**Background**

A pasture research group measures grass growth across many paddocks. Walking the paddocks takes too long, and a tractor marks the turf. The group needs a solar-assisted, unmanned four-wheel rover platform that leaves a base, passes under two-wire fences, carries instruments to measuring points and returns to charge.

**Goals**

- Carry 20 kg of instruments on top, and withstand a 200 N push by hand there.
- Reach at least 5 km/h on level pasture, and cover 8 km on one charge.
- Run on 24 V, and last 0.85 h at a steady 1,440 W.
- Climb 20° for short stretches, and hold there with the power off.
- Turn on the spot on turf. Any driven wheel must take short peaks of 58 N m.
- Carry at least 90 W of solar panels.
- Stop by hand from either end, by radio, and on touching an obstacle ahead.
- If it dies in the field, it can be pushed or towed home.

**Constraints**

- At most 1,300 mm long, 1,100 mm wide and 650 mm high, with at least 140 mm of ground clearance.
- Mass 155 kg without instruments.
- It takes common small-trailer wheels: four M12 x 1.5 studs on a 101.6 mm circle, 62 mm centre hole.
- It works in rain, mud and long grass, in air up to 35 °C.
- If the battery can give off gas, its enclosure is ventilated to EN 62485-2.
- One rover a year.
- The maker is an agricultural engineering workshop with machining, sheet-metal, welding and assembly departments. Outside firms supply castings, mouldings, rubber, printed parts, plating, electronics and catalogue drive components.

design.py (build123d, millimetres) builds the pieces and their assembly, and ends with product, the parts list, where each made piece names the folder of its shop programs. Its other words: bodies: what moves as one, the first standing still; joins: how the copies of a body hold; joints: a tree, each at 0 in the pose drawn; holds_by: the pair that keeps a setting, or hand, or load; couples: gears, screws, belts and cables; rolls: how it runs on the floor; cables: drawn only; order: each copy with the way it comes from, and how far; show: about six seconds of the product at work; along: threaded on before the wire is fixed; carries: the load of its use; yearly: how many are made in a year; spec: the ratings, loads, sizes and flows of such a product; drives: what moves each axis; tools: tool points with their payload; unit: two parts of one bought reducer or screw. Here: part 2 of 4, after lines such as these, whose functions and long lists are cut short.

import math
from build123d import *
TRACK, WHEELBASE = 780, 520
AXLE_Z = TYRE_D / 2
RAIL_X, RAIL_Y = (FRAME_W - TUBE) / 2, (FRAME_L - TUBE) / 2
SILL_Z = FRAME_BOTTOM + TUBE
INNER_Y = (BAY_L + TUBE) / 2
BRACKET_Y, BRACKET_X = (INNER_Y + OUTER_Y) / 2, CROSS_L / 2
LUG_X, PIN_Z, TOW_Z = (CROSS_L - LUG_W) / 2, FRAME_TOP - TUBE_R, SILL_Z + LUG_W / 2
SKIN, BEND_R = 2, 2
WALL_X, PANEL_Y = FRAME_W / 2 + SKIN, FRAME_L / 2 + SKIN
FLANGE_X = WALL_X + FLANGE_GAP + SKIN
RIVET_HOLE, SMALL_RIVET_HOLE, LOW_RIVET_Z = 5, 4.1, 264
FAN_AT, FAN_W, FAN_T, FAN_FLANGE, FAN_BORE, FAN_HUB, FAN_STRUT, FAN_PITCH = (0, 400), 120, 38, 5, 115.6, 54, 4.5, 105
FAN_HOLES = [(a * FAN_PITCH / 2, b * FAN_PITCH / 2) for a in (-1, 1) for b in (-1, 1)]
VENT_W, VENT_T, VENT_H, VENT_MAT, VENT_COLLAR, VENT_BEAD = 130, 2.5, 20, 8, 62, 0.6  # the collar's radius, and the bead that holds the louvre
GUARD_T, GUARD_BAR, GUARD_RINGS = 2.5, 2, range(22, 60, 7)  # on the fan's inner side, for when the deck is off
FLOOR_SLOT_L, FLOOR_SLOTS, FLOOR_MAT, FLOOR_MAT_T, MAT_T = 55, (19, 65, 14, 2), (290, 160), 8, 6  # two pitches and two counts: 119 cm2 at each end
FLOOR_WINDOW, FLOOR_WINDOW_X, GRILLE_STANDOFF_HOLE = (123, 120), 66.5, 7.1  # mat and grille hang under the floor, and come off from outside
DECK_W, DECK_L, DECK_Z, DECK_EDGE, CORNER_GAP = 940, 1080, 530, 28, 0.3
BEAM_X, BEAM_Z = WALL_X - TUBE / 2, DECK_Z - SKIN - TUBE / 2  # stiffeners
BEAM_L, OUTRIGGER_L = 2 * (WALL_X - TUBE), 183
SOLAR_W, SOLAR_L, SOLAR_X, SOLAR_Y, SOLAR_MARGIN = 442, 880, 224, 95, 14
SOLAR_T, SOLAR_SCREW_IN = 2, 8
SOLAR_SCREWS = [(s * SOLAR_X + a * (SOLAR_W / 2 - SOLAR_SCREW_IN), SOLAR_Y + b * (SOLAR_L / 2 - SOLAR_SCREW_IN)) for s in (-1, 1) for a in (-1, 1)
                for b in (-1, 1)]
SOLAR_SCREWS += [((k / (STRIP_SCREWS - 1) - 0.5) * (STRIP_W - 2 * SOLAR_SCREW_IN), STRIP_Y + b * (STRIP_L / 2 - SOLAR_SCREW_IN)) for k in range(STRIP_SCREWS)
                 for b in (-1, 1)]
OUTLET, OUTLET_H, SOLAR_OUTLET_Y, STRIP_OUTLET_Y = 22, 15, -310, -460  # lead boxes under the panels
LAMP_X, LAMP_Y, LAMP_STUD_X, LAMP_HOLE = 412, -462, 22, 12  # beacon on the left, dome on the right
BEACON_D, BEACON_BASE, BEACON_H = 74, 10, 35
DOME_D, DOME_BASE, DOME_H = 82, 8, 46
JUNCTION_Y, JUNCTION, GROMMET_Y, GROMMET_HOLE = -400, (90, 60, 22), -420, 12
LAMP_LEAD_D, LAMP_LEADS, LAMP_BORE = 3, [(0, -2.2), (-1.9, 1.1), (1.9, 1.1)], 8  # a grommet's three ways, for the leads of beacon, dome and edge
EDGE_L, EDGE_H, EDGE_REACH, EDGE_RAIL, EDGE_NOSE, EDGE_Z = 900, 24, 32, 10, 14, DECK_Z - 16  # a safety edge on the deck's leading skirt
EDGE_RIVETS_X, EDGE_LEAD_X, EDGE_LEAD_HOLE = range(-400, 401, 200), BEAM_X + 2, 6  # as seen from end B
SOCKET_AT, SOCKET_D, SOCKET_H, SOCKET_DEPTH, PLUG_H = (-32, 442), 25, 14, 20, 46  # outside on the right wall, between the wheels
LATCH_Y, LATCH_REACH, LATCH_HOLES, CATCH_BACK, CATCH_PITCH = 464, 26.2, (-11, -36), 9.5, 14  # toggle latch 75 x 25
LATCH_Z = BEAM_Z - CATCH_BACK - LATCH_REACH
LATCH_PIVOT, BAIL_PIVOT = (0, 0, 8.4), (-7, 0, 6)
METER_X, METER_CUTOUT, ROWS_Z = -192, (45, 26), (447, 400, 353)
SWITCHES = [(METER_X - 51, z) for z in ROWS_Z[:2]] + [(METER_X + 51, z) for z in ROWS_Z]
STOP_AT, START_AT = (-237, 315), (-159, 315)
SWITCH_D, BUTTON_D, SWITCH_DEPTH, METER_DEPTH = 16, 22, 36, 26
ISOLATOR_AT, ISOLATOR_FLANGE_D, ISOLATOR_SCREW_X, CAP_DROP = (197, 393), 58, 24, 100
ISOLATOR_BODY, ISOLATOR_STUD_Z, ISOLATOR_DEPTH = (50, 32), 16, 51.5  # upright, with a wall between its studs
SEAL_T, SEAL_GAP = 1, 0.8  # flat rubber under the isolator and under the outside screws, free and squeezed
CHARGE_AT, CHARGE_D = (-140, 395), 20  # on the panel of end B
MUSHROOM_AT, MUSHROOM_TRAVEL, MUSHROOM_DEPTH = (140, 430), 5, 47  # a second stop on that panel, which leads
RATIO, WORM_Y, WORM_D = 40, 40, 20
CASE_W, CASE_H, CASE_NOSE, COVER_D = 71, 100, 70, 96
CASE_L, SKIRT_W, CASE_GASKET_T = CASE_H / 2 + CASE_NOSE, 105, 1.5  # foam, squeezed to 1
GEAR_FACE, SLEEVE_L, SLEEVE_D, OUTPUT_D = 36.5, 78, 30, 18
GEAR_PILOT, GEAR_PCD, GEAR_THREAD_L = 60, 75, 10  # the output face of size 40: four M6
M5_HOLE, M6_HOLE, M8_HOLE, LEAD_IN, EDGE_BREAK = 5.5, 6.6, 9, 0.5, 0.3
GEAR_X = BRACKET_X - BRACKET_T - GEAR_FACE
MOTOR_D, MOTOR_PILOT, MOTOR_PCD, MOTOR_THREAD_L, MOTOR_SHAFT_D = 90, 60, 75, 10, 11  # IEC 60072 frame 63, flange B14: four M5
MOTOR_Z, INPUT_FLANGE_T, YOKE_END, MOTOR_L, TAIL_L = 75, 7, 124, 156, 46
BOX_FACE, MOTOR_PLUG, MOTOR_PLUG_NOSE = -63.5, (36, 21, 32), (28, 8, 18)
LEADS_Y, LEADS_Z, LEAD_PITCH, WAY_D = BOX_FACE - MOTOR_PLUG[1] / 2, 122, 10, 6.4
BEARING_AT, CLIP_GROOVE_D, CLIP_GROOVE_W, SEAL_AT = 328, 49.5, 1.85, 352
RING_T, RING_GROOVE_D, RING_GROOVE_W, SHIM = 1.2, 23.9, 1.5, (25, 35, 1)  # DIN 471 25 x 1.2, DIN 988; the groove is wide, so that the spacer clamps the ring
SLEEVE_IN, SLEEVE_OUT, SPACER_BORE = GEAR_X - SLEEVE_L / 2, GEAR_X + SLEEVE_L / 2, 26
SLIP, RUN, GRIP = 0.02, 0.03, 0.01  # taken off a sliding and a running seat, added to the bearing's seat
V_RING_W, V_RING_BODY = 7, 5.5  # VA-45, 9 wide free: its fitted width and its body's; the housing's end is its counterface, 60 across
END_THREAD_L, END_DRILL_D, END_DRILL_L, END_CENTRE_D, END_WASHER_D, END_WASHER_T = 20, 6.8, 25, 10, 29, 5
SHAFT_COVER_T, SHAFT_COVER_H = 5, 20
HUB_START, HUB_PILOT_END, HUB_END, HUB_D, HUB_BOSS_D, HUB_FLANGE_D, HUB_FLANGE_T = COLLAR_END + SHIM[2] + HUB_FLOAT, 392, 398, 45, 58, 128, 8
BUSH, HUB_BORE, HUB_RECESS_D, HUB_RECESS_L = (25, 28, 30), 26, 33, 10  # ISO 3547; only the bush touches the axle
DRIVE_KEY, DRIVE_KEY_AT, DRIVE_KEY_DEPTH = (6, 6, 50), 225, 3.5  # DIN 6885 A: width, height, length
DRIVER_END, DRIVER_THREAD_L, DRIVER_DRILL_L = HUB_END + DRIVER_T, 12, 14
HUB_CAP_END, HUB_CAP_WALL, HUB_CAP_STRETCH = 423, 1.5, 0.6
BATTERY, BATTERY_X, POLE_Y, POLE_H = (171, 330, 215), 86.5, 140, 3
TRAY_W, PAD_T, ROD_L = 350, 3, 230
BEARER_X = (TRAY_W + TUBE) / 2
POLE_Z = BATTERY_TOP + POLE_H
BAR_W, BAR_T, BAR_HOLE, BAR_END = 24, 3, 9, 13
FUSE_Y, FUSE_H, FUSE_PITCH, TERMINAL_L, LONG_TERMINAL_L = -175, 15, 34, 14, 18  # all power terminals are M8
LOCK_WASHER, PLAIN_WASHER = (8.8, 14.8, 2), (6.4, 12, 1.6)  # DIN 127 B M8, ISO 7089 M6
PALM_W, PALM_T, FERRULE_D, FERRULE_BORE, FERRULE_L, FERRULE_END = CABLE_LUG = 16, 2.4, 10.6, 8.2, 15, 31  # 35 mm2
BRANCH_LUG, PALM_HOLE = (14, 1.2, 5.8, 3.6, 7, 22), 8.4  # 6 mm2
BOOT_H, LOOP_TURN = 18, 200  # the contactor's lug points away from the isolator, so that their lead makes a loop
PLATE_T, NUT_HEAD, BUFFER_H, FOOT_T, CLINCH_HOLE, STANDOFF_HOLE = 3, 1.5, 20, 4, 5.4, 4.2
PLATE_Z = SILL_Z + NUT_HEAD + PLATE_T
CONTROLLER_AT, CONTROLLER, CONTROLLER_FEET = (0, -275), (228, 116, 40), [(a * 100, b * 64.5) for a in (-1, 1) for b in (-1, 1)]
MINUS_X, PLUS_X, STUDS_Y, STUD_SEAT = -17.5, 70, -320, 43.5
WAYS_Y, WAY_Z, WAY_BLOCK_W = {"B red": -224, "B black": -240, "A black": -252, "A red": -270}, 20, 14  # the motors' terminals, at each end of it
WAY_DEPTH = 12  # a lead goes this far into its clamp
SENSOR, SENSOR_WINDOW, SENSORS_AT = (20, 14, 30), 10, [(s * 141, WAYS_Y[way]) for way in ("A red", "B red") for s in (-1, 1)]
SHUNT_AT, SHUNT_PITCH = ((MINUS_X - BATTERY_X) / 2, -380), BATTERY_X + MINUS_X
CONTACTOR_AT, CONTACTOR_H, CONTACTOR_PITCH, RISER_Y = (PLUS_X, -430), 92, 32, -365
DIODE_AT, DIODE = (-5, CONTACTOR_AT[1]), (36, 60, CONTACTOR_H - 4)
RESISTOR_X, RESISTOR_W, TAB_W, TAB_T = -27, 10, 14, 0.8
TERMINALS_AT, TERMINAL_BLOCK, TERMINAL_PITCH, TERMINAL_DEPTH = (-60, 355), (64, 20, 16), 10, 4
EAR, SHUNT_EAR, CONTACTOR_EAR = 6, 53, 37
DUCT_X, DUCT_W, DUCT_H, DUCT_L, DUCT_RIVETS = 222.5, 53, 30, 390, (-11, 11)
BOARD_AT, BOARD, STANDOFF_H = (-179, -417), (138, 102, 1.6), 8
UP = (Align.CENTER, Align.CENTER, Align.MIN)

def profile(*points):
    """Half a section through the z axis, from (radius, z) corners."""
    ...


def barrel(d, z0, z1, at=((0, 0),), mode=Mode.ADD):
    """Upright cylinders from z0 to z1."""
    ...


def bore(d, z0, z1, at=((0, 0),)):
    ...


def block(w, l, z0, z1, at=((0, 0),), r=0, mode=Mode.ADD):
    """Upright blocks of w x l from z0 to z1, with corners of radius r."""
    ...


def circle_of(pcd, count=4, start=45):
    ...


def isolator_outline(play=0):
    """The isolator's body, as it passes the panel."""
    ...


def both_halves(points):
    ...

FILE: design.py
def make_wheel_nut():
    with BuildPart() as nut:
        add(hex_nut(12, 19, 13))
        revolve(profile((6, -2), (7.04, -2), (8.2, 0), (6, 0)), Axis.Z)  # the 60 degree seat
    return nut.part


# ---------------------------------------------------------------- Bought: worm gearbox; x is the output, the worm stands at +y


def make_gearbox_case():
    worm = [(0, WORM_Y)]
    with BuildPart() as case:
        with BuildSketch(Plane.YZ):
            with Locations(((CASE_NOSE - CASE_H / 2) / 2, 0)):
                RectangleRounded(CASE_L, CASE_H, 6)
        extrude(amount=CASE_W / 2, both=True)
        block(2.5, 4, -34, 34, [(x, CASE_NOSE) for x in range(-24, 25, 8)], mode=Mode.SUBTRACT)  # cooling ribs
        barrel(56, CASE_H / 2, MOTOR_Z - INPUT_FLANGE_T, worm)
        barrel(MOTOR_D, MOTOR_Z - INPUT_FLANGE_T, MOTOR_Z, worm)
        with Locations(Rot(0, 90, 0)):  # the wheel's chamber and the seats of the covers
            Cylinder(35, CASE_W, mode=Mode.SUBTRACT)
            for s in (-1, 1):
                bore(88, s * 14.5, s * CASE_W / 2)
                bore(COVER_D, s * 30.5, s * CASE_W / 2)
        for d, z0, z1 in ((35, -47, -36), (28, -36, 34), (36, 34, 40), (47, 40, 61), (49, 61, MOTOR_Z), (MOTOR_PILOT, MOTOR_Z - 3, MOTOR_Z)):
            bore(d, z0, z1, worm)
        bore(M5_HOLE, MOTOR_Z - INPUT_FLANGE_T, MOTOR_Z, [(x, y + WORM_Y) for x, y in circle_of(MOTOR_PCD)])
    return case.part


def make_gearbox_cover():
    pilot = GEAR_PILOT / 2 - SLIP
    with BuildPart() as cover:
        revolve(profile((27.5, 14.5), (44, 14.5), (44, 30.5), (COVER_D / 2, 30.5), (COVER_D / 2, GEAR_FACE), (pilot, GEAR_FACE), (pilot, 38.5),
                        (pilot - 0.5, 39), (23.5, 39), (23.5, 27.5), (27.5, 27.5)), Axis.Z)
        bore(6, GEAR_FACE - GEAR_THREAD_L, GEAR_FACE, circle_of(GEAR_PCD))
    return cover.part


def make_shaft_cover():
    """Keeps grass and wire off the axle's end bolt; it lies on the gearbox's inner face at z = 0."""
    with BuildPart() as cover:
        barrel(56, 0, SHAFT_COVER_H)
        fillet(cover.edges().sort_by(Axis.Z)[-1], 3)
        block(68, 68, 0, SHAFT_COVER_T, r=7)
        bore(GEAR_PILOT + 0.2, 0, 2.7)
        bore(52, 0, SHAFT_COVER_H - 2)
        bore(M6_HOLE, 0, SHAFT_COVER_T, circle_of(GEAR_PCD))
    return cover.part


def make_worm():
    """One start, module 1.5; drawn at its pitch diameter."""
    r = WORM_D / 2 - 0.2
    with BuildPart() as worm:
        revolve(profile((0, -46.5), (7.5, -46.5), (7.5, -36), (9.5, -36), (9.5, -28), (8, -25), (8, -19), (r, -17), (r, 17), (8, 19), (8, 28), (14, 36),
                        (14, 40), (12.5, 40), (12.5, MOTOR_Z - 3), (0, MOTOR_Z - 3)), Axis.Z)
        bore(MOTOR_SHAFT_D, 45, MOTOR_Z)
        block(7.3, 4, 45, MOTOR_Z, [(3.65, 0)], mode=Mode.SUBTRACT)
    return worm.part


def make_worm_wheel():
    """Forty teeth on a hollow shaft; drawn at the pitch diameter, with its throat."""
    r, end = WORM_Y - WORM_D / 2, SLEEVE_L / 2
    with BuildPart() as wheel:
        revolve(profile(*both_halves([(OUTPUT_D / 2, end - 0.5), (OUTPUT_D / 2 + 0.5, end), (SLEEVE_D / 2, end), (SLEEVE_D / 2, 14.5), (18, 14.5), (18, 6),
                                      (24, 6), (25, 9), (r + 3, 9)])), Axis.Z)
        Torus(WORM_Y, WORM_D / 2, mode=Mode.SUBTRACT)
        block(11.8, DRIVE_KEY[0], -end, end, [(5.9, 0)], mode=Mode.SUBTRACT)
    return wheel.part


# ---------------------------------------------------------------- Bought: motor with brake and encoder; its flange lies on z = 0


def make_motor_flange():
    with BuildPart() as shield:
        barrel(MOTOR_PILOT - 2 * SLIP, -2.5, 0)
        chamfer(shield.edges().sort_by(Axis.Z)[0], LEAD_IN)
        barrel(MOTOR_D, 0, 14)
        barrel(MOTOR_D - 8, 14, 18)
        for d, z0, z1 in ((26, -2.5, 3), (35, 3, 14), (72, 14, 18)):
            bore(d, z0, z1)
        bore(5, 0, MOTOR_THREAD_L, circle_of(MOTOR_PCD))
    return shield.part


def make_motor_stator():
    """A steel yoke with four ferrite poles."""
    with BuildPart() as stator:
        barrel(MOTOR_D - 7, 34, 104)
        for turn in (45, -45):
            with Locations(Rot(0, 0, turn)):
                Box(MOTOR_D, 13, 2 * YOKE_END, mode=Mode.SUBTRACT)
        bore(66, 34, 104)
        revolve(profile((MOTOR_D / 2 - 4, 14), (MOTOR_D / 2, 14), (MOTOR_D / 2, YOKE_END), (MOTOR_D / 2 - 4, YOKE_END)), Axis.Z)
    return stator.part


BRUSH_Z = YOKE_END + 10


def plug_nose(play, mode):
    """The keyed nose of a motor's plug, or its room in the terminal box."""
    (w, l, h), middle = MOTOR_PLUG_NOSE, LEADS_Z + MOTOR_PLUG[2] / 2
    block(w - play, l - play, middle - (h - play) / 2, middle + (h - play) / 2, [(0, BOX_FACE + (l - play) / 2)], mode=mode)
    block(4 - play, l - play, middle, middle + h / 2 + 3 - play, [(w / 4, BOX_FACE + (l - play) / 2)], mode=mode)


def make_motor_end_bell():
    """With four brush caps, and the terminal box with its socket."""
    with BuildPart() as bell:
        barrel(MOTOR_D, YOKE_END, MOTOR_L)
        chamfer(bell.edges().sort_by(Axis.Z)[-1], 2)
        with Locations(*[Rot(0, 0, turn) * Pos(0, 0, BRUSH_Z) * Rot(0, 90, 0) for turn in (45, -45)]):
            Cylinder(8, MOTOR_D + 10)
        block(MOTOR_PLUG[0], 18, LEADS_Z, MOTOR_L - 2, [(0, BOX_FACE + 9)], r=3)
        block(30, 10, YOKE_END, MOTOR_L - 2, [(0, -MOTOR_D / 2)])
        for d, z0, z1 in ((78, YOKE_END, 143), (32, 143, 153), (22, 153, MOTOR_L)):
            bore(d, z0, z1)
        plug_nose(0, Mode.SUBTRACT)
    return bell.part


def make_motor_plug():
    """Two poles of 60 A, and seven for brake, encoder and thermistor; the leads leave downward."""
    w, l, h = MOTOR_PLUG
    with BuildPart() as plug:
        block(w, l, LEADS_Z, LEADS_Z + h, [(0, LEADS_Y)], r=3)
        chamfer(plug.faces().sort_by(Axis.Z)[-1].edges(), 2)
        plug_nose(0.2, Mode.ADD)
        bore(WAY_D, LEADS_Z, LEADS_Z + 6, [(k * LEAD_PITCH, LEADS_Y) for k in (-1, 0, 1)])
    return plug.part


def make_motor_brushes():
    with BuildPart() as brushes:
        with Locations(*[Rot(0, 0, turn) * Pos(0, 0, BRUSH_Z) for turn in (45, -45)]):
            Box(76, 9, 12)
        revolve(profile((36, BRUSH_Z - 6), (39, BRUSH_Z - 6), (39, 143), (36, 143)), Axis.Z)  # their carrier
        bore(32.2, YOKE_END, 143)
    return brushes.part


def make_motor_armature():
    """Keyed shaft, winding heads, laminations, commutator and tail shaft."""
    nose = MOTOR_SHAFT_D / 2 - 0.01
    with BuildPart() as armature:
        revolve(profile((0, -23), (nose - 0.5, -23), (nose, -22.5), (nose, -3), (7.5, -3), (7.5, 14), (9.5, 14), (9.5, 22), (23, 22), (28, 27), (28, 34),
                        (32.5, 34), (32.5, 104), (28, 104), (28, 112),
                        (22, 118), (19, 123), (16, 123), (16, 141), (8, 141), (8, 143), (6, 143), (6, 154), (4, 154), (4, MOTOR_L + 40),
                        (0, MOTOR_L + 40)), Axis.Z)
        with Locations((0, 0, 34)), PolarLocations(32.5, 16):  # slots
            Box(5, 2.5, 70, align=UP, mode=Mode.SUBTRACT)
        block(4, 3.96, -21, -5, [(5, 0)])
        block(2, 2, MOTOR_L + 3, MOTOR_L + 13, [(3.8, 0)])
    return armature.part


def make_brake_magnet():
    """Friction flange, three sleeves and the coil body; z = 0 is the motor's tail."""
    with BuildPart() as magnet:
        barrel(56, 0, 3)
        barrel(5.5, 3, 12, circle_of(48, 3, 90))
        barrel(56, 11.4, 31)
        bore(15, 0, 31)
    return magnet.part


def make_brake_plate():
    with BuildPart() as plate:
        barrel(55, 8.2, 11.4)
        bore(15, 8.2, 11.4)
        bore(5.6, 8.2, 11.4, circle_of(48, 3, 90))
    return plate.part


def make_brake_disc():
    """Drawn released."""
    with BuildPart() as disc:
        barrel(40, 3.1, 8.1)
        barrel(14, 3.1, 13)
        bore(8, 3, 13)
        block(5, 2, 3, 13, [(2.5, 0)], mode=Mode.SUBTRACT)
    return disc.part


def make_encoder_disc():
    with BuildPart() as disc:
        barrel(14, 33, 40)
        barrel(30, 36.5, 37.5)
        bore(8, 33, 40)
    return disc.part


def make_encoder_reader():
    with BuildPart() as reader:
        barrel(52, 31, 32.6)
        block(14, 12, 32.6, 41, [(17, 0)])
        bore(32, 36, 38)
        bore(16, 31, 41)
    return reader.part


def make_motor_tail_cover():
    with BuildPart() as cover:
        barrel(66, 0, TAIL_L)
        fillet(cover.edges().sort_by(Axis.Z)[-1], 4)
        bore(62, 0, TAIL_L - 2)
    return cover.part


# ---------------------------------------------------------------- Bought: bearings, seals and fasteners


def inner_ring(d, outside, width):
    with BuildPart() as ring:
        barrel(d + 0.32 * (outside - d), 0, width)
        bore(d, 0, width)
        chamfer(ring.edges().filter_by(GeomType.CIRCLE).group_by(SortBy.RADIUS)[0], 0.4)
    return ring.part


def outer_ring(d, outside, width):
    """With its balls and seals."""
    with BuildPart() as ring:
        barrel(outside, 0, width)
        chamfer(ring.edges().filter_by(GeomType.CIRCLE), 0.3)
        bore(d + 0.32 * (outside - d) + 0.4, 0, width)
    return ring.part


def lip_seal(d, outside, width=7, free=False):
    """The air side lies on z = 0. Drawn free, its lip is smaller than the shaft and its rim larger than the bore."""
    r, big = d / 2 - 0.75 * free, outside / 2 + 0.15 * free
    with BuildPart() as seal:
        revolve(profile((big - 0.6, 0), (big, 0.7), (big, width - 0.7), (big - 0.6, width), (big - 2.3, width), (big - 2.3, 2), (r + 2.2, 2),
                        (r + 2.6, width - 0.4), (r + 1.6, width - 0.4),
                        (r, width - 2), (r + 1.4, 2), (r, 0.7), (r, 0.3), (r + 1.6, 0)), Axis.Z)
    return seal.part


def make_v_ring():
    """It is stretched onto the hub. Its lip is bent back by the housing's face at z = 0, and is drawn half a millimetre into it."""
    r, back = 0.97 * HUB_D / 2, V_RING_W
    tip, heel, rim = -0.5, back - V_RING_BODY, r + 5.6
    with BuildPart() as ring:
        revolve(profile((r, heel), (r + 4.4, tip), (rim, tip), (rim, tip + 1.2), (r + 2.5, heel), (rim, heel), (rim, back), (r, back)), Axis.Z)
    return ring.part


def make_circlip():
    with BuildPart() as clip:
        with BuildSketch():
            Circle(CLIP_GROOVE_D / 2)
            with Locations((0, -0.9)):
                Circle(CLIP_GROOVE_D / 2 - 3.5, mode=Mode.SUBTRACT)
            with Locations((-6.2, -20.4), (6.2, -20.4)):
                Circle(2.6)
                Circle(1.25, mode=Mode.SUBTRACT)
            Rectangle(7.3, CLIP_GROOVE_D, align=(Align.CENTER, Align.MAX), mode=Mode.SUBTRACT)
        extrude(amount=1.75)
    return clip.part


def make_shaft_circlip():
    r = RING_GROOVE_D / 2
    with BuildPart() as ring:
        with BuildSketch():
            with Locations((0, 0.6)):
                Circle(r + 2.4)
            Rectangle(12.2, r + 4.4, align=(Align.CENTER, Align.MAX))  # the lugs
            Circle(r + 4.4, mode=Mode.INTERSECT)
            Circle(r, mode=Mode.SUBTRACT)
            Rectangle(4.2, RING_GROOVE_D, align=(Align.CENTER, Align.MAX), mode=Mode.SUBTRACT)
            with Locations((-4.1, -13.8), (4.1, -13.8)):
                Circle(1, mode=Mode.SUBTRACT)
        extrude(amount=RING_T)
    return ring.part


def make_hub_bush():
    with BuildPart() as bush:
        add(flat_washer(*BUSH))
        chamfer(bush.edges().filter_by(GeomType.CIRCLE), EDGE_BREAK)
    return bush.part


def make_hub_cap():
    """Drawn free: it is stretched over hub and drive flange, and keeps their grease in. The rim passes over it."""
    r, shoulder, t = (HUB_BOSS_D - HUB_CAP_STRETCH) / 2, DRIVER_END + 7, HUB_CAP_WALL
    with BuildPart() as cap:
        revolve(profile((r + LEAD_IN, HUB_PILOT_END), (r + t, HUB_PILOT_END), (r + t, shoulder + 1), (12, HUB_CAP_END), (0, HUB_CAP_END), (0, HUB_CAP_END - t),
                        (12, HUB_CAP_END - t), (r, shoulder), (r, HUB_PILOT_END + 1)), Axis.Z)
    return cap.part


def make_towing_eye():
    with BuildPart() as eye:
        revolve(profile((0, 0), (12.5, 0), (12.5, 3.6), (2.8, 8), (0, 8)), Axis.Z)
        shank(10, 17)
        with Locations(Location((0, 0, 22.5), (90, 0, 0))):
            Torus(17.5, 5)
    return eye.part


def parallel_key(width, height, length):
    with BuildPart() as key:
        with BuildSketch():
            SlotOverall(length, width)
        extrude(amount=height)
    return key.part


def hexagon(across, z0, z1, mode=Mode.ADD):
    with BuildSketch(Plane.XY.offset(z0), mode=Mode.PRIVATE) as plan:
        RegularPolygon(across / 2, 6, major_radius=False)
    extrude(plan.sketch, amount=z1 - z0, mode=mode)


def shank(d, length):
    tip = min(0.12 * d, 0.6)
    revolve(profile((0, 0), (d / 2, 0), (d / 2, tip - length), (d / 2 - tip, -length), (0, -length)), Axis.Z)


def cap_screw(d, length):
    head, key = {3: (5.5, 2.5), 4: (7, 3), 6: (10, 5), 8: (13, 6)}[d]
    with BuildPart() as screw:
        barrel(head, 0, d)
        chamfer(screw.edges().sort_by(Axis.Z)[-1], 0.09 * d)
        hexagon(key, 0.45 * d, d, Mode.SUBTRACT)
        shank(d, length)
    return screw.part


def button_screw(length):
    with BuildPart() as screw:
        revolve(profile((0, 0), (3.8, 0), (3.8, 0.35), (3.45, 0.9), (2.6, 1.7), (1.6, 2.2), (0, 2.2)), Axis.Z)
        hexagon(2.5, 0.9, 2.2, Mode.SUBTRACT)
        shank(4, length)
    return screw.part


def hex_bolt(d, length):
    across, height = {5: (8, 3.5), 8: (13, 5.3)}[d]
    with BuildPart() as bolt:
        hexagon(across, 0, height)
        shank(d, length)
    return bolt.part


def hex_nut(d, across, height, collar=0):
    """With a collar, a nylon-insert nut."""
    with BuildPart() as nut:
        hexagon(across, 0, height)
        edge = min(0.06 * across, height / 4)
        revolve(profile((0, 0), (across / 2, 0), (0.6 * across, 1.3 * edge), (0.6 * across, height - 1.3 * edge), (across / 2, height), (0, height)), Axis.Z,
                mode=Mode.INTERSECT)
        if collar:
            with Locations((0, 0, height)):
                Cone(0.47 * across, 0.4 * across, collar, align=UP)
        bore(d, 0, height + collar)
    return nut.part


def flat_washer(d, outside, t):
    with BuildPart() as washer:
        barrel(outside, 0, t)
        bore(d, 0, t)
    return washer.part


def make_spring_washer():
    """Drawn pressed flat."""
    with BuildPart() as washer:
        add(flat_washer(*LOCK_WASHER))
        with Locations(Location((LOCK_WASHER[1] / 2, 0, LOCK_WASHER[2] / 2), (30, 0, 0))):  # the slanting split
            Box(LOCK_WASHER[1] / 2, 0.5, 4 * LOCK_WASHER[2], mode=Mode.SUBTRACT)
    return washer.part


def blind_rivet(d, grip):
    """As set, with the stump of its mandrel."""
    head, crown, bulb = {4: (8.4, 1.7, 5.8), 4.8: (10, 2, 7)}[d]
    with BuildPart() as rivet:
        revolve(profile((0, 0.6), (0.3 * d, 0.6), (0.3 * d, crown), (0.35 * head, 0.75 * crown), (head / 2, 0.35 * crown), (head / 2, 0), (d / 2, 0),
                        (d / 2, -grip),
                        (bulb / 2 - 0.3, -grip), (bulb / 2, -grip - 0.4 * d), (0.5 * d, -grip - d), (0, -grip - 1.2 * d)), Axis.Z)
    return rivet.part


def rivet_nut(d, hole, head, length, thread):
    with BuildPart() as nut:
        barrel(head, 0, NUT_HEAD)
        barrel(hole, NUT_HEAD - length, 0)
        bore(d, NUT_HEAD - length, NUT_HEAD)
        bore(d + 1.1, NUT_HEAD - length + thread, NUT_HEAD)
    return nut.part


def make_clinch_nut():
    with BuildPart() as nut:
        barrel(7.9, 0, 2)
        barrel(CLINCH_HOLE, -0.9, 0)
        bore(4, -0.9, 2)
    return nut.part


def make_standoff():
    return flat_washer(3, STANDOFF_HOLE, STANDOFF_H)


def make_grille_standoff():
    return flat_washer(5, GRILLE_STANDOFF_HOLE, SKIN + FLOOR_MAT_T)


def make_clamp_rod():
    with BuildPart() as rod:
        shank(8, ROD_L)
    return rod.part


def make_rubber_mount():
    with BuildPart() as mount:
        barrel(20, 0, BUFFER_H)
        shank(6, 18)
        bore(6, BUFFER_H - 6, BUFFER_H)
    return mount.part


def grommet(hole, lead, at):
    """For a wall of 2 mm; its membrane seals round each lead."""
    r = hole / 2
    with BuildPart() as ring:
        revolve(profile((0, 0), (r - 2, 0), (r - 2, 2), (r + 1.3, 2), (r + 2, 1), (r + 2, 0), (r, 0), (r, -2), (r + 2, -2), (r + 2, -3), (r + 1.3, -4),
                        (r - 2, -4), (r - 2, -2), (0, -2)), Axis.Z)
        bore(lead, -2, 0, at)
    return ring.part


# ---------------------------------------------------------------- Bought: toggle latch, shut; its back lies on z = 0 and it pulls toward -x


def make_latch_base():
    with BuildPart() as base:
        block(47, 14.3, 0, 1.2, [(-18.5, 0)], r=2)
        with BuildSketch(Plane.XZ):
            with Locations((0, LATCH_PIVOT[2])):
                Circle(5)
                Rectangle(10, LATCH_PIVOT[2], align=(Align.CENTER, Align.MAX))
        extrude(amount=7.15, both=True)
        block(12, 11.9, 1.2, 15, mode=Mode.SUBTRACT)
        with Locations(Location(LATCH_PIVOT, (90, 0, 0))):
            Cylinder(1.5, 18.4)
        bore(4.3, 0, 1.2, [(x, 0) for x in LATCH_HOLES])
    return base.part


def make_latch_lever():
    with BuildPart() as lever:
        with BuildSketch(Plane.XZ):
            Polygon((6, 6), (6, 11), (2, 15), (-40, 15), (-47, 17.4), (-47, 16.2), (-40, 13.8), (-34, 12.6), (-9, 3), (2, 2), align=None)
        extrude(amount=8.5, both=True)
        block(90, 14.6, 0, 13.8, mode=Mode.SUBTRACT)
        block(10, 14.6, 0, 16, [(5, 0)], mode=Mode.SUBTRACT)
        with Locations(Location(LATCH_PIVOT, (90, 0, 0)), Location(BAIL_PIVOT, (90, 0, 0))):
            Cylinder(1.55, 20, mode=Mode.SUBTRACT)
    return lever.part


def make_latch_bail():
    x, _, z = BAIL_PIVOT
    with BuildPart() as bail:
        block(LATCH_REACH + 3.8 - x, 25, z - 2.1, z + 2.1, [((LATCH_REACH + x - 0.2) / 2, 0)], r=1.5)
        block(2 * LATCH_REACH, 21.4, 0, 2 * z, r=2, mode=Mode.SUBTRACT)
        with Locations(*[Location((x, s * 9.2, z), (90, 0, 0)) for s in (-1, 1)]):
            Cylinder(1.5, 3.8)
        with Locations(*[Location((x, s * 9.7, z), (90, 0, 0)) for s in (-1, 1)]):
            Cylinder(2, 2.4)
    return bail.part


def make_catch_plate():
    with BuildPart() as plate:
        block(15, 25, 0, 1.2, [(7.6, 0)], r=1.8)
        with BuildSketch(Plane.XZ):
            Polygon((2, 0), (2, 1.2), (0, 1.2), (0, 8.3), (0.9, 10.4), (3, 11.2), (3, 12.4), (0, 11.2), (-1.2, 8.3), (-1.2, 1), (-0.4, 0), align=None)
        extrude(amount=6.25, both=True)
        bore(4.3, 0, 1.2, [(CATCH_BACK, s * CATCH_PITCH / 2) for s in (-1, 1)])
    return plate.part


# ---------------------------------------------------------------- Bought: on the deck


def solar_backing(w, l, outlet_y, screws=2):
    with BuildPart() as backing:
        block(w, l, 0, SOLAR_T, r=5)
        block(OUTLET, OUTLET, -OUTLET_H, 0, [(0, outlet_y)], r=3)
        with Locations((0, 0, SOLAR_T)), GridLocations((w - 2 * SOLAR_SCREW_IN) / (screws - 1), l - 2 * SOLAR_SCREW_IN, screws, 2):
            Hole(2.25, SOLAR_T)
    return backing.part


def solar_cells(w, l, margin, columns, rows):
    """Cells with clipped corners, laid edge to edge."""
    w, l = w - 2 * margin, l - 2 * margin
    with BuildPart() as cells:
        with BuildSketch(Plane.XY.offset(SOLAR_T)):
            Rectangle(w, l)
            with GridLocations(w / columns, l / rows, columns + 1, rows + 1):
                RegularPolygon(7, 4, mode=Mode.SUBTRACT)
        extrude(amount=1)
    return cells.part


def lamp_base(d, height):
    """A foot with two M4 studs and a bush for its leads."""
    with BuildPart() as base:
        barrel(d, 0, height)
        chamfer(base.edges().sort_by(Axis.Z)[-1], 1)
        barrel(4, -9, 0, [(s * LAMP_STUD_X, 0) for s in (-1, 1)])
        barrel(LAMP_HOLE - 0.3, -5, 0)
        bore(LAMP_BORE, -5, height)
    return base.part


def make_beacon_lens():
    with BuildPart() as lens:
        with Locations((0, 0, BEACON_BASE)):
            Cone(BEACON_D / 2 - 1.5, BEACON_D / 2 - 3.5, BEACON_H - BEACON_BASE, align=UP)
        fillet(lens.edges().sort_by(Axis.Z)[-1], 6)
        offset(amount=-2, openings=lens.faces().sort_by(Axis.Z)[0])
    return lens.part


def make_beacon_lamp():
    with BuildPart() as lamp:
        barrel(44, BEACON_BASE, BEACON_BASE + 16)
        with Locations((0, 0, BEACON_BASE + 9)), PolarLocations(22, 8):
            Box(5, 6, 6)
    return lamp.part


def make_dome_cover():
    r = DOME_H - DOME_BASE
    with BuildPart() as cover:
        with Locations((0, 0, DOME_BASE)):
            Sphere(r, arc_size1=0, align=UP)
            Sphere(r - 2, mode=Mode.SUBTRACT)
    return cover.part


def make_antenna():
    with BuildPart() as antenna:
        barrel(66, DOME_BASE, DOME_BASE + 2)
        block(36, 36, DOME_BASE + 2, DOME_BASE + 9, r=4)
    return antenna.part


def make_junction_box():
    with BuildPart() as box:
        block(*JUNCTION[:2], -JUNCTION[2], 0, r=4)
        chamfer(box.faces().sort_by(Axis.Z)[0].edges(), 1.5)
    return box.part

def make_edge_rail():
    """The safety edge's channel, with lips; its back lies on z = 0."""
    with BuildPart() as rail:
        block(EDGE_L, EDGE_H, 0, EDGE_RAIL)
        block(EDGE_L, EDGE_H - 2 * SKIN, SKIN, EDGE_RAIL - SKIN, mode=Mode.SUBTRACT)
        block(EDGE_L, EDGE_H - 2 * SKIN - 1.2, SKIN, EDGE_RAIL, mode=Mode.SUBTRACT)
        bore(SMALL_RIVET_HOLE, 0, SKIN, [(x, 0) for x in EDGE_RIVETS_X])
        bore(EDGE_LEAD_HOLE, 0, SKIN, [(EDGE_LEAD_X, 0)])
    return rail.part


def make_edge_rubber():
    """Pressed into the rail over the rivets; 5 mm of squeeze part the chain of contacts in its nose. A bush takes the lead through the skirt."""
    half, foot, nose = EDGE_H / 2, EDGE_H / 2 - SKIN, EDGE_REACH - EDGE_NOSE / 2
    side = [(5, 2 * SKIN), (5, SKIN), (foot - 1, SKIN), (foot, EDGE_RAIL - SKIN), (foot - 0.6, EDGE_RAIL - SKIN), (foot - 0.6, EDGE_RAIL), (half, EDGE_RAIL),
            (EDGE_NOSE / 2, nose)]
    with BuildPart() as rubber:
        with BuildSketch(Plane.YZ):
            Polygon(*side, *[(-y, z) for y, z in reversed(side)], align=None)
            with Locations((0, nose)):
                Circle(EDGE_NOSE / 2)
        extrude(amount=EDGE_L / 2, both=True)
        block(EDGE_L - 2 * SKIN, EDGE_NOSE - 2 * SKIN, EDGE_RAIL - SKIN, nose, mode=Mode.SUBTRACT)
        barrel(EDGE_LEAD_HOLE, -2 * SKIN, 2 * SKIN, [(EDGE_LEAD_X, 0)])
        bore(LAMP_LEAD_D, -2 * SKIN, EDGE_RAIL, [(EDGE_LEAD_X, 0)])
    return rubber.part


# ---------------------------------------------------------------- Bought: on the panels, whose outer face lies on z = 0


def make_meter_case():
    w, h = METER_CUTOUT
    with BuildPart() as case:
        block(w + 4, h + 3, 0, 2.5, r=1)
        block(w - 0.4, h - 0.4, -METER_DEPTH, 0)
        with BuildSketch(Plane.XZ):  # two spring catches
            for s in (-1, 1):
                Polygon((s * (w / 2 - 1), -SKIN), (s * (w / 2 + 0.6), -SKIN), (s * (w / 2 - 1), -14), align=None)
        extrude(amount=5, both=True)
        block(w - 3, h - 4, 1, 2.5, mode=Mode.SUBTRACT)
    return case.part


def make_meter_window():
    with BuildPart() as window:
        block(METER_CUTOUT[0] - 3, METER_CUTOUT[1] - 4, 1, 2.2)
    return window.part


def push_body(d):
    with BuildPart() as body:
        barrel(d + 3.5, 0, 4)
        chamfer(body.edges().sort_by(Axis.Z)[-1], 1.2)
        barrel(d, -16, 0)
        barrel(d - 2, 6 - SWITCH_DEPTH, -16)
        block(8, 3, -SWITCH_DEPTH, 6 - SWITCH_DEPTH)  # terminals
        bore(d - 4.8, -5, 4)
    return body.part


def push_cap(d):
    with BuildPart() as cap:
        barrel(d - 5, -2, 9)
        fillet(cap.edges().sort_by(Axis.Z)[-1], d / 5)
    return cap.part


ISOLATOR_STUDS = [Pos(0, s * ISOLATOR_STUD_Z, 5 - ISOLATOR_DEPTH) for s in (-1, 1)]


def make_isolator_stud():
    """The fixed contact, the seat of a cable lug and its M8 thread; the body's back lies on z = 0."""
    with BuildPart() as stud:
        block(10, 10, 4, 8)
        barrel(8, -5 - TERMINAL_L, 4)
        barrel(17, -5, 0)
    return stud.part


def make_isolator():
    with BuildPart() as isolator:
        barrel(ISOLATOR_FLANGE_D, 0, 5)
        fillet(isolator.edges().sort_by(Axis.Z)[-1], 1)
        revolve(profile((0, 5), (17, 5), (15, 12), (12, 14), (12, 27), (11, 28), (0, 28)), Axis.Z)
        extrude(isolator_outline(), amount=5 - ISOLATOR_DEPTH)
        block(ISOLATOR_BODY[1], 3, -ISOLATOR_DEPTH - BOOT_H, 5 - ISOLATOR_DEPTH)  # a wall between the studs
        with Locations(*ISOLATOR_STUDS):
            add(make_isolator_stud(), mode=Mode.SUBTRACT)
        bore(4.5, 0, 5, [(s * ISOLATOR_SCREW_X, 0) for s in (-1, 1)])
        bore(12.2, 4, 28)
        bore(16, 8, 12)  # the key's bayonet
        extrude(isolator_outline(-6), amount=13 - ISOLATOR_DEPTH, mode=Mode.SUBTRACT)  # the contacts' chamber
    return isolator.part


def make_isolator_key():
    with BuildPart() as key:
        barrel(12, 4.1, 40)
        with Locations(Location((0, 0, 10), (0, 90, 0))):
            Cylinder(1.5, 15)
        with BuildSketch(Plane.XZ) as paddle:
            Polygon((-7, 30), (7, 30), (18, 42), (18, 69), (-18, 69), (-18, 42), align=None)
            fillet(paddle.vertices().group_by(Axis.Y)[-1], 7)
            with Locations((0, 62)):
                Circle(2.5, mode=Mode.SUBTRACT)
        extrude(amount=3.5, both=True)
    return key.part


def make_isolator_cap():
    """The rubber cap hangs on its strap from a ring that is stretched over the neck."""
    with BuildPart() as cap:
        barrel(29, 15, 18)
        bore(23.4, 15, 18)
        with BuildSketch(Plane.YZ):
            Polygon((-13, 15), (-30, 7), (-40, 0.5), (12 - CAP_DROP, 0.5), (12 - CAP_DROP, 3), (-39, 3), (-29, 9.8), (-13, 18), align=None)
        extrude(amount=5, both=True)
        barrel(30, 0.5, 16, [(0, -CAP_DROP)])
        block(10, 14, 0.5, 3, [(0, -CAP_DROP - 16)], r=3)
        bore(24, 3, 16, [(0, -CAP_DROP)])
    return cap.part


def make_charge_socket():
    with BuildPart() as socket:
        barrel(CHARGE_D + 6, 0, 14)  # with its screw cap
        chamfer(socket.edges().sort_by(Axis.Z)[-1], 1.5)
        barrel(CHARGE_D, -12, 0)
        barrel(CHARGE_D - 4, -20, -12)
    return socket.part


def make_vent():
    """The frame that the fan's screws hold; the filter lies in its collar, on the panel's grille."""
    r, bead = VENT_COLLAR, VENT_COLLAR + VENT_BEAD
    with BuildPart() as vent:
        block(VENT_W, VENT_W, 0, VENT_T, r=6)
        revolve(profile((0, 0), (r, 0), (r, VENT_MAT - 3), (bead, VENT_MAT - 2.4), (bead, VENT_MAT - 2), (r, VENT_MAT), (0, VENT_MAT)), Axis.Z)
        bore(FAN_W, 0, VENT_MAT)
        bore(4.5, 0, VENT_T, FAN_HOLES)
    return vent.part


def make_vent_louvre():
    """Sheds rain, and clips over the frame's bead; a coin in the notch prises it off, and the filter comes out."""
    r, room, rim, skirt = VENT_COLLAR + 0.1, VENT_COLLAR + VENT_BEAD + 0.1, VENT_COLLAR + 2, VENT_T + 0.5
    with BuildPart() as louvre:
        with Locations(*[Location((0, y, (VENT_MAT + VENT_H) / 2), (45, 0, 0)) for y in range(-48, 49, 12)]):
            Box(VENT_W, 1.2, 20)
        barrel(FAN_W + 2, VENT_MAT, VENT_H, mode=Mode.INTERSECT)
        revolve(profile((room, skirt), (rim, skirt), (rim, VENT_MAT + 1), (VENT_COLLAR, VENT_H), (FAN_W / 2, VENT_H), (FAN_W / 2, VENT_MAT), (room, VENT_MAT),
                        (room, VENT_MAT - 2.4), (r, VENT_MAT - 3), (r, VENT_MAT - 3.4)), Axis.Z)
        block(16, 8, 0, VENT_MAT - 3, [(0, -VENT_COLLAR)], mode=Mode.SUBTRACT)
    return louvre.part


def make_vent_filter():
    with BuildPart() as mat:
        barrel(FAN_W, 0, VENT_MAT)
    return mat.part


def make_fan_frame():
    """The air leaves past the struts, toward -z."""
    with BuildPart() as frame:
        for z in (0, FAN_T - FAN_FLANGE):
            block(FAN_W, FAN_W, z, z + FAN_FLANGE, r=6)
        barrel(FAN_W - 0.4, 0, FAN_T)
        bore(FAN_BORE, 0, FAN_T)
        barrel(FAN_HUB, 0, FAN_STRUT)
        block(FAN_W - 2, FAN_STRUT, 0, FAN_STRUT)
        block(FAN_STRUT, FAN_W - 2, 0, FAN_STRUT)
        bore(4.3, 0, FAN_T, FAN_HOLES)
    return frame.part


def make_fan_rotor():
    low, high, tip = FAN_STRUT + 0.4, FAN_T - 0.5, FAN_BORE / 2 - 1.5
    with BuildPart() as blade:
        for r, lean in ((FAN_HUB / 2 - 8, 48), (tip + 2, 28)):
            c, s = math.cos(math.radians(lean)), math.sin(math.radians(lean))
            with BuildSketch(Plane((r, 0, (low + high) / 2), (0, c, s), (1, 0, 0))):
                Rectangle(0.9 * (high - low) / s, 1.5)
        loft()
        barrel(2 * tip, low, high, mode=Mode.INTERSECT)
    with BuildPart() as rotor:
        barrel(FAN_HUB, low, high)
        fillet(rotor.edges().sort_by(Axis.Z)[-1], 2)
        with PolarLocations(0, 5):
            add(blade.part)
    return rotor.part


def make_fan_guard():
    with BuildPart() as guard:
        with BuildSketch():
            for r in reversed(GUARD_RINGS):
                Circle(r + GUARD_BAR)
                Circle(r, mode=Mode.SUBTRACT)
            Circle(GUARD_RINGS[0] - 5)
            for turn in (45, -45):
                Rectangle(FAN_PITCH * math.sqrt(2), 2 * GUARD_BAR, rotation=turn)
            with Locations(*FAN_HOLES):
                Circle(4.5)
        extrude(amount=-GUARD_T)
        bore(4.5, -GUARD_T, 0, FAN_HOLES)
    return guard.part


def make_mushroom_body():
    with BuildPart() as body:
        barrel(29.5, 0, 11)
        fillet(body.edges().sort_by(Axis.Z)[-1], 1.2)
        barrel(BUTTON_D, -13, 0)
        bore(18.3, 10 - MUSHROOM_TRAVEL, 11)
    return body.part


def make_mushroom_head():
    with BuildPart() as head:
        barrel(40, 20, 39)
        fillet(head.edges().sort_by(Axis.Z)[-1], 9.5)
        fillet(head.edges().sort_by(Axis.Z)[0], 1.5)
        barrel(18, 10, 20)
    return head.part


def make_mushroom_nut():
    with BuildPart() as nut:
        barrel(29, -SKIN - 6, -SKIN)
        bore(BUTTON_D, -SKIN - 6, -SKIN)
        bore(2.9, -SKIN - 6, -SKIN, circle_of(29, 12, 0))
    return nut.part


def make_mushroom_contacts():
    with BuildPart() as contacts:
        block(29.5, 29.5, -19, -13, r=2)
        block(9.7, 38, -MUSHROOM_DEPTH, -19)
        bore(6.5, -MUSHROOM_DEPTH, 1 - MUSHROOM_DEPTH, [(0, s * 14) for s in (-1, 1)])  # the terminals' screws
    return contacts.part


def make_deck_socket():
    with BuildPart() as socket:
        barrel(SOCKET_D + 7, 0, 3)
        barrel(SOCKET_D, -SOCKET_DEPTH, SOCKET_H)
        bore(SOCKET_D - 6, 3, SOCKET_H)
        block(3, 3, 3, SOCKET_H, [(0, SOCKET_D / 2 - 3)], mode=Mode.SUBTRACT)  # keyway
    return socket.part


def make_deck_plug():
    """With its bayonet ring and cable grip."""
    with BuildPart() as plug:
        r, end = SOCKET_D / 2, SOCKET_H + PLUG_H
        revolve(profile((0, 4), (r - 3.1, 4), (r - 3.1, SOCKET_H), (r + 0.1, SOCKET_H), (r + 0.1, 4), (r + 4, 4), (r + 4, SOCKET_H + 8), (r, SOCKET_H + 10),
                        (r, end - 14), (r - 3, end - 12), (r - 3, end), (0, end)), Axis.Z)
        block(2.8, 2.8, 4, SOCKET_H, [(0, r - 3.1)])
    return plug.part


# ---------------------------------------------------------------- Bought: supply and electronics, standing on z = 0


def make_battery():
    w, l, h = BATTERY
    poles = [(0, s * POLE_Y) for s in (-1, 1)]
    with BuildPart() as battery:
        block(w - 2, l - 2, 0, h - 24, r=5)
        block(w, l, h - 24, h, r=6)  # the lid, with its grips and valve caps
        block(90, 16, h - 20, h - 8, [(0, s * l / 2) for s in (-1, 1)], mode=Mode.SUBTRACT)
        bore(20, h - 1, h, [(45, s * y) for s in (-1, 1) for y in (40, 80, 120)])
        barrel(20, h, h + POLE_H, poles)
        bore(8, h + POLE_H - 12, h + POLE_H, poles)
    return battery.part


FUSE_STUDS = [(x, FUSE_Y + POLE_Y) for x in (0, FUSE_PITCH)]


def make_main_fuse():
    """Two cube fuses on the insulated studs of a holder that bolts to the battery's pole."""
    reach = FUSE_Y + POLE_Y
    with BuildPart() as fuse:
        block(20, 20 - reach, 0, BAR_T, [(0, reach / 2)], r=3)
        block(FUSE_PITCH + 20, 20, 0, BAR_T, [(FUSE_PITCH / 2, reach)], r=3)
        block(21, 22, BAR_T, FUSE_H, FUSE_STUDS, r=2)
        barrel(8, FUSE_H, FUSE_H + TERMINAL_L, FUSE_STUDS)
        bore(BAR_HOLE, 0, BAR_T)
    return fuse.part


def ring_lug(palm_w, palm_t, ferrule_d, ferrule_bore, ferrule_l, ferrule_end):
    with BuildPart() as lug:
        with BuildSketch():
            Circle(palm_w / 2)
            with Locations((palm_w / 4, 0)):
                Rectangle(palm_w / 2 + 0.2, palm_w)
            Circle(PALM_HOLE / 2, mode=Mode.SUBTRACT)
        extrude(amount=palm_t)
        with BuildSketch(Plane.YZ.offset(palm_w / 2)):  # the flat palm opens into the tube
            with Locations((0, palm_t / 2)):
                RectangleRounded(palm_w, palm_t, 0.2 * palm_t)
        with BuildSketch(Plane.YZ.offset(ferrule_end - ferrule_l)):
            with Locations((0, ferrule_d / 2)):
                RectangleRounded(ferrule_d, ferrule_d, ferrule_d / 2 - 0.02)
        loft()
        with Locations(Location((ferrule_end - ferrule_l, 0, ferrule_d / 2), (0, 90, 0))):
            Cylinder(ferrule_d / 2, ferrule_l, align=UP)
            Cylinder(ferrule_bore / 2, ferrule_l, align=UP, mode=Mode.SUBTRACT)
        with Locations((ferrule_end - ferrule_l + 1.3, 0, ferrule_d)):
            Cylinder(0.8, ferrule_d, mode=Mode.SUBTRACT)  # to see that the wire is home
    return lug.part


def make_terminal_boot():
    """Pushed over a bolt's head or a nut; its tail covers the lug or bar toward +x."""
    with BuildPart() as boot:
        barrel(BAR_W + 2, 1, BOOT_H)
        fillet(boot.edges().sort_by(Axis.Z)[-1], 4)
        block(23, PALM_W + 3, 1, FERRULE_D, [(11.5, 0)], r=2)
        bore(LOCK_WASHER[1] - 0.4, 1, BOOT_H - 2)
        block(20, PALM_W, 1, FERRULE_D - 2, [(19, 0)], mode=Mode.SUBTRACT)
    return boot.part


CONTROLLER_STUDS = [(x, STUDS_Y - CONTROLLER_AT[1]) for x in (MINUS_X, PLUS_X)]
SIGNAL_AT, USB_AT, SENSE_X, SENSE_Y = (-60, -262), (-20, -262), (106, 98), -295  # the current sensors of end A and end B plug in at each side
SHUNT_SENSE_Y = 11


def make_motor_controller():
    """Battery studs and signal sockets on top; a four-way terminal block at each end takes the motors of its side."""
    w, l, h = CONTROLLER
    with BuildPart() as controller:
        block(w, l + 24, 0, FOOT_T, r=3)
        block(w, l, FOOT_T, h)
        block(6, 60, h - 12, h, [(x, 20) for x in range(6, 108, 10)], mode=Mode.SUBTRACT)  # fins
        barrel(20, h, STUD_SEAT, CONTROLLER_STUDS)
        barrel(8, STUD_SEAT, STUD_SEAT + LONG_TERMINAL_L, CONTROLLER_STUDS)
        block(40, 14, h, h + 8, [(SIGNAL_AT[0], SIGNAL_AT[1] - CONTROLLER_AT[1])], r=3)
        block(14, 12, h, h + 8, [(USB_AT[0], USB_AT[1] - CONTROLLER_AT[1])], r=2)
        block(7, 12, h, h + 8, [(s * x, SENSE_Y - CONTROLLER_AT[1]) for s in (-1, 1) for x in SENSE_X], r=1)
        bore(4.5, 0, FOOT_T, CONTROLLER_FEET)
        ways = [y - CONTROLLER_AT[1] for y in WAYS_Y.values()]
        for s in (-1, 1):
            x = s * (w + WAY_BLOCK_W) / 2
            block(WAY_BLOCK_W, ways[0] - ways[-1] + 12, WAY_Z - 8, WAY_Z + 10, [(x, (ways[0] + ways[-1]) / 2)])
            bore(5, WAY_Z + 8, WAY_Z + 10, [(x, y) for y in ways])  # the clamps' screws
            with Locations(*[Location((x + s * WAY_BLOCK_W / 2, y, WAY_Z), (0, 90, 0)) for y in ways]):
                Cylinder(WAY_D / 2, 2 * WAY_DEPTH, mode=Mode.SUBTRACT)
    return controller.part


def make_shunt():
    studs = [(s * SHUNT_PITCH / 2, 0) for s in (-1, 1)]
    with BuildPart() as shunt:
        block(SHUNT_PITCH + 26, 28, 0, 26, r=3)
        block(2 * (SHUNT_EAR + 4.5), 16, 0, FOOT_T, r=3)
        block(24, 24, 26, STUD_SEAT, studs)
        block(SHUNT_PITCH, 1.5, 29, STUD_SEAT - 3, [(0, y) for y in (-6, 0, 6)])  # manganin blades
        barrel(8, STUD_SEAT, STUD_SEAT + LONG_TERMINAL_L, studs)
        block(14, 6, 26, 36, [(0, SHUNT_SENSE_Y)])  # the socket of the ammeter's pair
        bore(3.4, 30, 36, [(0, SHUNT_SENSE_Y)])
        bore(4.5, 0, FOOT_T, [(s * SHUNT_EAR, 0) for s in (-1, 1)])
    return shunt.part


POWER_STUDS = [(0, s * CONTACTOR_PITCH / 2) for s in (-1, 1)]  # the battery's side and the controller's, on contactor and diode alike


def power_studs():
    barrel(16, CONTACTOR_H - 4, CONTACTOR_H, POWER_STUDS)
    barrel(8, CONTACTOR_H, CONTACTOR_H + LONG_TERMINAL_L, POWER_STUDS)
    block(30, 2, CONTACTOR_H - 4, CONTACTOR_H + LONG_TERMINAL_L)  # a wall between the poles


def make_contactor():
    with BuildPart() as contactor:
        barrel(60, 0, CONTACTOR_H - 4)
        fillet(contactor.edges().sort_by(Axis.Z)[-1], 3)
        block(2 * (CONTACTOR_EAR + 6), 24, 0, FOOT_T, r=6)
        power_studs()
        bore(4.5, 0, FOOT_T, [(s * CONTACTOR_EAR, 0) for s in (-1, 1)])
    return contactor.part


def eared_case(w, l, h, ribs=0, ways=()):
    """A closed case with an ear at each end for an M4 screw; ways: the mouths of its spring clamps, on top."""
    with BuildPart() as case:
        block(w, l, 0, h, r=3)
        chamfer(case.faces().sort_by(Axis.Z)[-1].edges(), 1)
        block(w + 4 * EAR, min(l, 24), 0, FOOT_T, r=3)
        if ribs:
            block(4, 6, FOOT_T, h, [((k - (ribs - 1) / 2) * 8, s * l / 2) for k in range(ribs) for s in (-1, 1)], mode=Mode.SUBTRACT)
        if ways:
            bore(WAY_D, h - WAY_DEPTH, h, ways)
        bore(4.5, 0, FOOT_T, [(s * (w / 2 + EAR), 0) for s in (-1, 1)])
    return case.part


def make_braking_diode():
    """Lies across the contactor, with its cathode on the battery's side."""
    with BuildPart() as diode:
        add(eared_case(*DIODE, ribs=3))
        power_studs()
    return diode.part


def make_precharge_resistor():
    """Hangs by two stiff tabs from the diode's studs."""
    with BuildPart() as resistor:
        block(RESISTOR_W, CONTACTOR_PITCH + TAB_W + 2, -RESISTOR_W, 0, [(RESISTOR_X, 0)], r=1)
        block(TAB_W / 2 - RESISTOR_X, TAB_W, 0, TAB_T, [((TAB_W / 2 + RESISTOR_X) / 2, y) for _, y in POWER_STUDS], r=3)
        bore(PALM_HOLE, 0, TAB_T, POWER_STUDS)
    return resistor.part


def make_current_sensor():
    """A motor's red lead passes uncut through its window, and on into the controller's clamp."""
    with BuildPart() as sensor:
        add(eared_case(*SENSOR))
        with Locations(Location((0, 0, WAY_Z), (90, 0, 0))):
            Cylinder(SENSOR_WINDOW / 2, SENSOR[1], mode=Mode.SUBTRACT)
    return sensor.part


def make_terminal_block():
    with BuildPart() as strip:
        add(eared_case(*TERMINAL_BLOCK))
        with Locations((0, 0, TERMINAL_BLOCK[2])), GridLocations(TERMINAL_PITCH, 0, 6, 1):
            Hole(WAY_D / 2, TERMINAL_DEPTH)
    return strip.part


# ---------------------------------------------------------------- Where the copies stand

SIDES = (-1, 1)
CORNERS = {"A left": (-1, -1), "A right": (1, -1), "B left": (-1, 1), "B right": (1, 1)}
FLIP = Rot(180, 0, 0)
UPRIGHT = Rot(0, -90, 0)


def facing(way, origin):
    """A place on an upright face: y up, z out of the face."""
    return Location(Plane(origin, x_dir=Vector(0, 0, 1).cross(Vector(way)), z_dir=way))


def to_side(side):
    return Rot(0, 0, 90 * side)


def to_end(end):
    return Rot(0, 0, 90 + 90 * end)


def spots(points, z):
    return [Pos(x, y, z) for x, y in points]


def on(places, *steps):
    """Each step, taken from each place."""
    return [place * step for place in places for step in steps]


def outward(z):
    return Pos(0, 0, z)


GEARBOXES = [Pos(s * GEAR_X, e * WHEELBASE / 2, AXLE_Z) * to_end(-e) for s, e in CORNERS.values()]
COVERS = on(GEARBOXES, Rot(0, -90, 0), Rot(0, 90, 0))
WORMS = on(GEARBOXES, Pos(0, WORM_Y, 0))
MOTORS = on(WORMS, outward(MOTOR_Z))
TAILS = on(MOTORS, outward(MOTOR_L))
AXLES = [Location(Plane((0, e * WHEELBASE / 2, AXLE_Z), x_dir=(0, 0, 1), z_dir=(s, 0, 0))) for s, e in CORNERS.values()]
INNER_FACES = on(AXLES, outward(GEAR_X - GEAR_FACE) * FLIP)
GEARBOX_SCREWS = on(AXLES, *spots(circle_of(GEAR_PCD), BRACKET_X))
END_WASHERS = on(AXLES, outward(SLEEVE_IN) * FLIP, outward(DRIVER_END))
RIMS = on(AXLES, outward(TRACK / 2))
# All chevrons point one way
TYRES = [Location(Plane((s * TRACK / 2, e * WHEELBASE / 2, AXLE_Z), x_dir=(0, 0, 1), z_dir=(1, 0, 0))) for s, e in CORNERS.values()]
BRACKETS = [facing((s, 0, 0), (s * BRACKET_X, e * WHEELBASE / 2, AXLE_Z)) for s, e in CORNERS.values()]
CASE_GASKETS = [Location(Plane((s * (GEAR_X + GEAR_FACE - CASE_GASKET_T / 2), e * WHEELBASE / 2, AXLE_Z), x_dir=(0, e, 0), z_dir=(e, 0, 0)))
                for s, e in CORNERS.values()]
SIDE_WALLS = [facing((s, 0, 0), (s * WALL_X, 0, 0)) for s in SIDES]
PANEL_A, PANEL_B = ENDS = [facing((0, e, 0), (0, e * PANEL_Y, 0)) for e in SIDES]
FLANGES = [facing((s, 0, 0), (s * FLANGE_X, e * RAIL_Y, 0)) for s, e in CORNERS.values()]
LATCHES = on(SIDE_WALLS, *[Pos(s * LATCH_Y, LATCH_Z, 0) * Rot(0, 0, 90) for s in SIDES])
CATCHES = on(LATCHES, Pos(LATCH_REACH, 0, 0))
SIDE_BEAMS = [Pos(s * BEAM_X, 0, BEAM_Z) * Rot(0, 90 - 90 * s, 0) * to_side(1) for s in SIDES]
OUTRIGGERS = [Pos(s * (WALL_X + OUTRIGGER_L / 2), e * WHEELBASE / 2, BEAM_Z) * to_end(-s) for s, e in CORNERS.values()]
EDGE = facing((0, 1, 0), (0, DECK_L / 2, EDGE_Z))
SOLAR_PANELS = spots([(s * SOLAR_X, SOLAR_Y) for s in SIDES], DECK_Z)
BEACON, DOME = LAMPS = spots([(s * LAMP_X, LAMP_Y) for s in SIDES], DECK_Z)
METERS = on([PANEL_A], *spots([(METER_X, z) for z in ROWS_Z[:2]], 0))
PUSH_SWITCHES = on([PANEL_A], *spots(SWITCHES, 0))
STOP, START = on([PANEL_A], *spots([STOP_AT, START_AT], 0))
ISOLATOR = PANEL_A * Pos(*ISOLATOR_AT, SEAL_GAP)
ISOLATOR_SCREWS = on([ISOLATOR], *spots([(s * ISOLATOR_SCREW_X, 0) for s in SIDES], 0))
CHARGER, MUSHROOM, VENT = on([PANEL_B], *spots([CHARGE_AT, MUSHROOM_AT, FAN_AT], 0))
FAN = VENT * outward(-SKIN - FAN_T)
TOWING_EYES = on([PANEL_B], *[Pos(s * LUG_X, TOW_Z, 0) * Rot(0, 0, 90) for s in SIDES])
DECK_SOCKET = SIDE_WALLS[1] * Pos(*SOCKET_AT)
SEALED_SCREWS = spots(SOLAR_SCREWS, DECK_Z + SOLAR_T) + on(ISOLATOR_SCREWS, outward(5))
BEHIND = outward(-SKIN) * FLIP
LATCH_RIVETS = on(LATCHES, *[Pos(x, 0, 0) * BEHIND for x in LATCH_HOLES]) + on(CATCHES, *spots([(CATCH_BACK, s * CATCH_PITCH / 2) for s in SIDES], 1.2))
LOCK_NUTS = spots(SOLAR_SCREWS, DECK_Z) + on(LAMPS, *spots([(s * LAMP_STUD_X, 0) for s in SIDES], 0)) + on(ISOLATOR_SCREWS, outward(-SEAL_GAP))
LOCK_NUTS += on([VENT], *spots(FAN_HOLES, -FAN_FLANGE)) + on(on([FAN], *spots(FAN_HOLES, FAN_FLANGE - SKIN)), FLIP)
FAN_SCREWS = on([VENT], *spots(FAN_HOLES, VENT_T)) + on(on([FAN], *spots(FAN_HOLES, -GUARD_T)), FLIP)
RODS = spots([(s * BEARER_X, 0) for s in SIDES], 0)
ROD_TOP = SILL_Z + NUT_HEAD - 18 + ROD_L
SEAT_Z = PLATE_Z + STUD_SEAT
LINK_Z = PLATE_Z + CONTACTOR_H  # the diode's two links lie first on the studs
CONTACTOR_STUDS = on([Pos(*CONTACTOR_AT)], *spots(POWER_STUDS, LINK_Z + BAR_T))
DIODE_STUDS = on([Pos(*DIODE_AT)], *spots(POWER_STUDS, LINK_Z + BAR_T + TAB_T))
BRANCH_LUGS = [
    DIODE_STUDS[0] * to_end(1),  # auxiliary plus
    Pos(MINUS_X, STUDS_Y, SEAT_Z + BAR_T) * to_end(1),  # auxiliary minus, on the controller's end of the shunt link
    Pos(BATTERY_X + FUSE_PITCH, FUSE_Y, POLE_Z + FUSE_H) * to_side(-1),  # regulator plus
    Pos(MINUS_X, SHUNT_AT[1], SEAT_Z + BAR_T),  # regulator minus, on the shunt's load stud
]
CABLE_LUGS = [
    Pos(-BATTERY_X, -POLE_Y, POLE_Z) * to_side(-1),  # battery minus
    Pos(BATTERY_X, FUSE_Y, POLE_Z + FUSE_H) * to_side(-1),  # fuse
    ISOLATOR * Pos(0, ISOLATOR_STUD_Z, -ISOLATOR_DEPTH) * Rot(0, 180, 90),  # isolator, in
    ISOLATOR * Pos(0, -ISOLATOR_STUD_Z, -ISOLATOR_DEPTH) * Rot(0, 180, 0),  # isolator, out
    CONTACTOR_STUDS[0] * Rot(0, 0, LOOP_TURN),  # contactor, in
    Pos(-BATTERY_X, SHUNT_AT[1], SEAT_Z) * to_side(1),  # shunt
]
BAR_STUDS = [CONTACTOR_STUDS[1] * to_side(1), Pos(PLUS_X, STUDS_Y, SEAT_Z) * to_side(-1)]
POLES = [CABLE_LUGS[0] * outward(PALM_T), Pos(BATTERY_X, -POLE_Y, POLE_Z + BAR_T) * to_side(-1),
         *[Pos(s * BATTERY_X, POLE_Y, POLE_Z + BAR_T) * to_end(s) for s in SIDES]]
TERMINALS = on(CABLE_LUGS[1:], outward(PALM_T)) + on(BAR_STUDS, outward(BAR_T)) + DIODE_STUDS[1:] + on(BRANCH_LUGS, outward(BRANCH_LUG[1]))
TERMINAL_NAMES = ["fuse", "isolator in", "isolator out", "contactor in", "shunt", "contactor out", "controller plus", "diode",
                  "auxiliary plus", "auxiliary minus", "regulator plus", "regulator minus"]
AXLE_ENDS = on(END_WASHERS, outward(END_WASHER_T))
LOCKED = outward(LOCK_WASHER[2])
TRAY_RIVETS = [(s * DUCT_X + x, e * INNER_Y) for s, e in CORNERS.values() for x in DUCT_RIVETS]
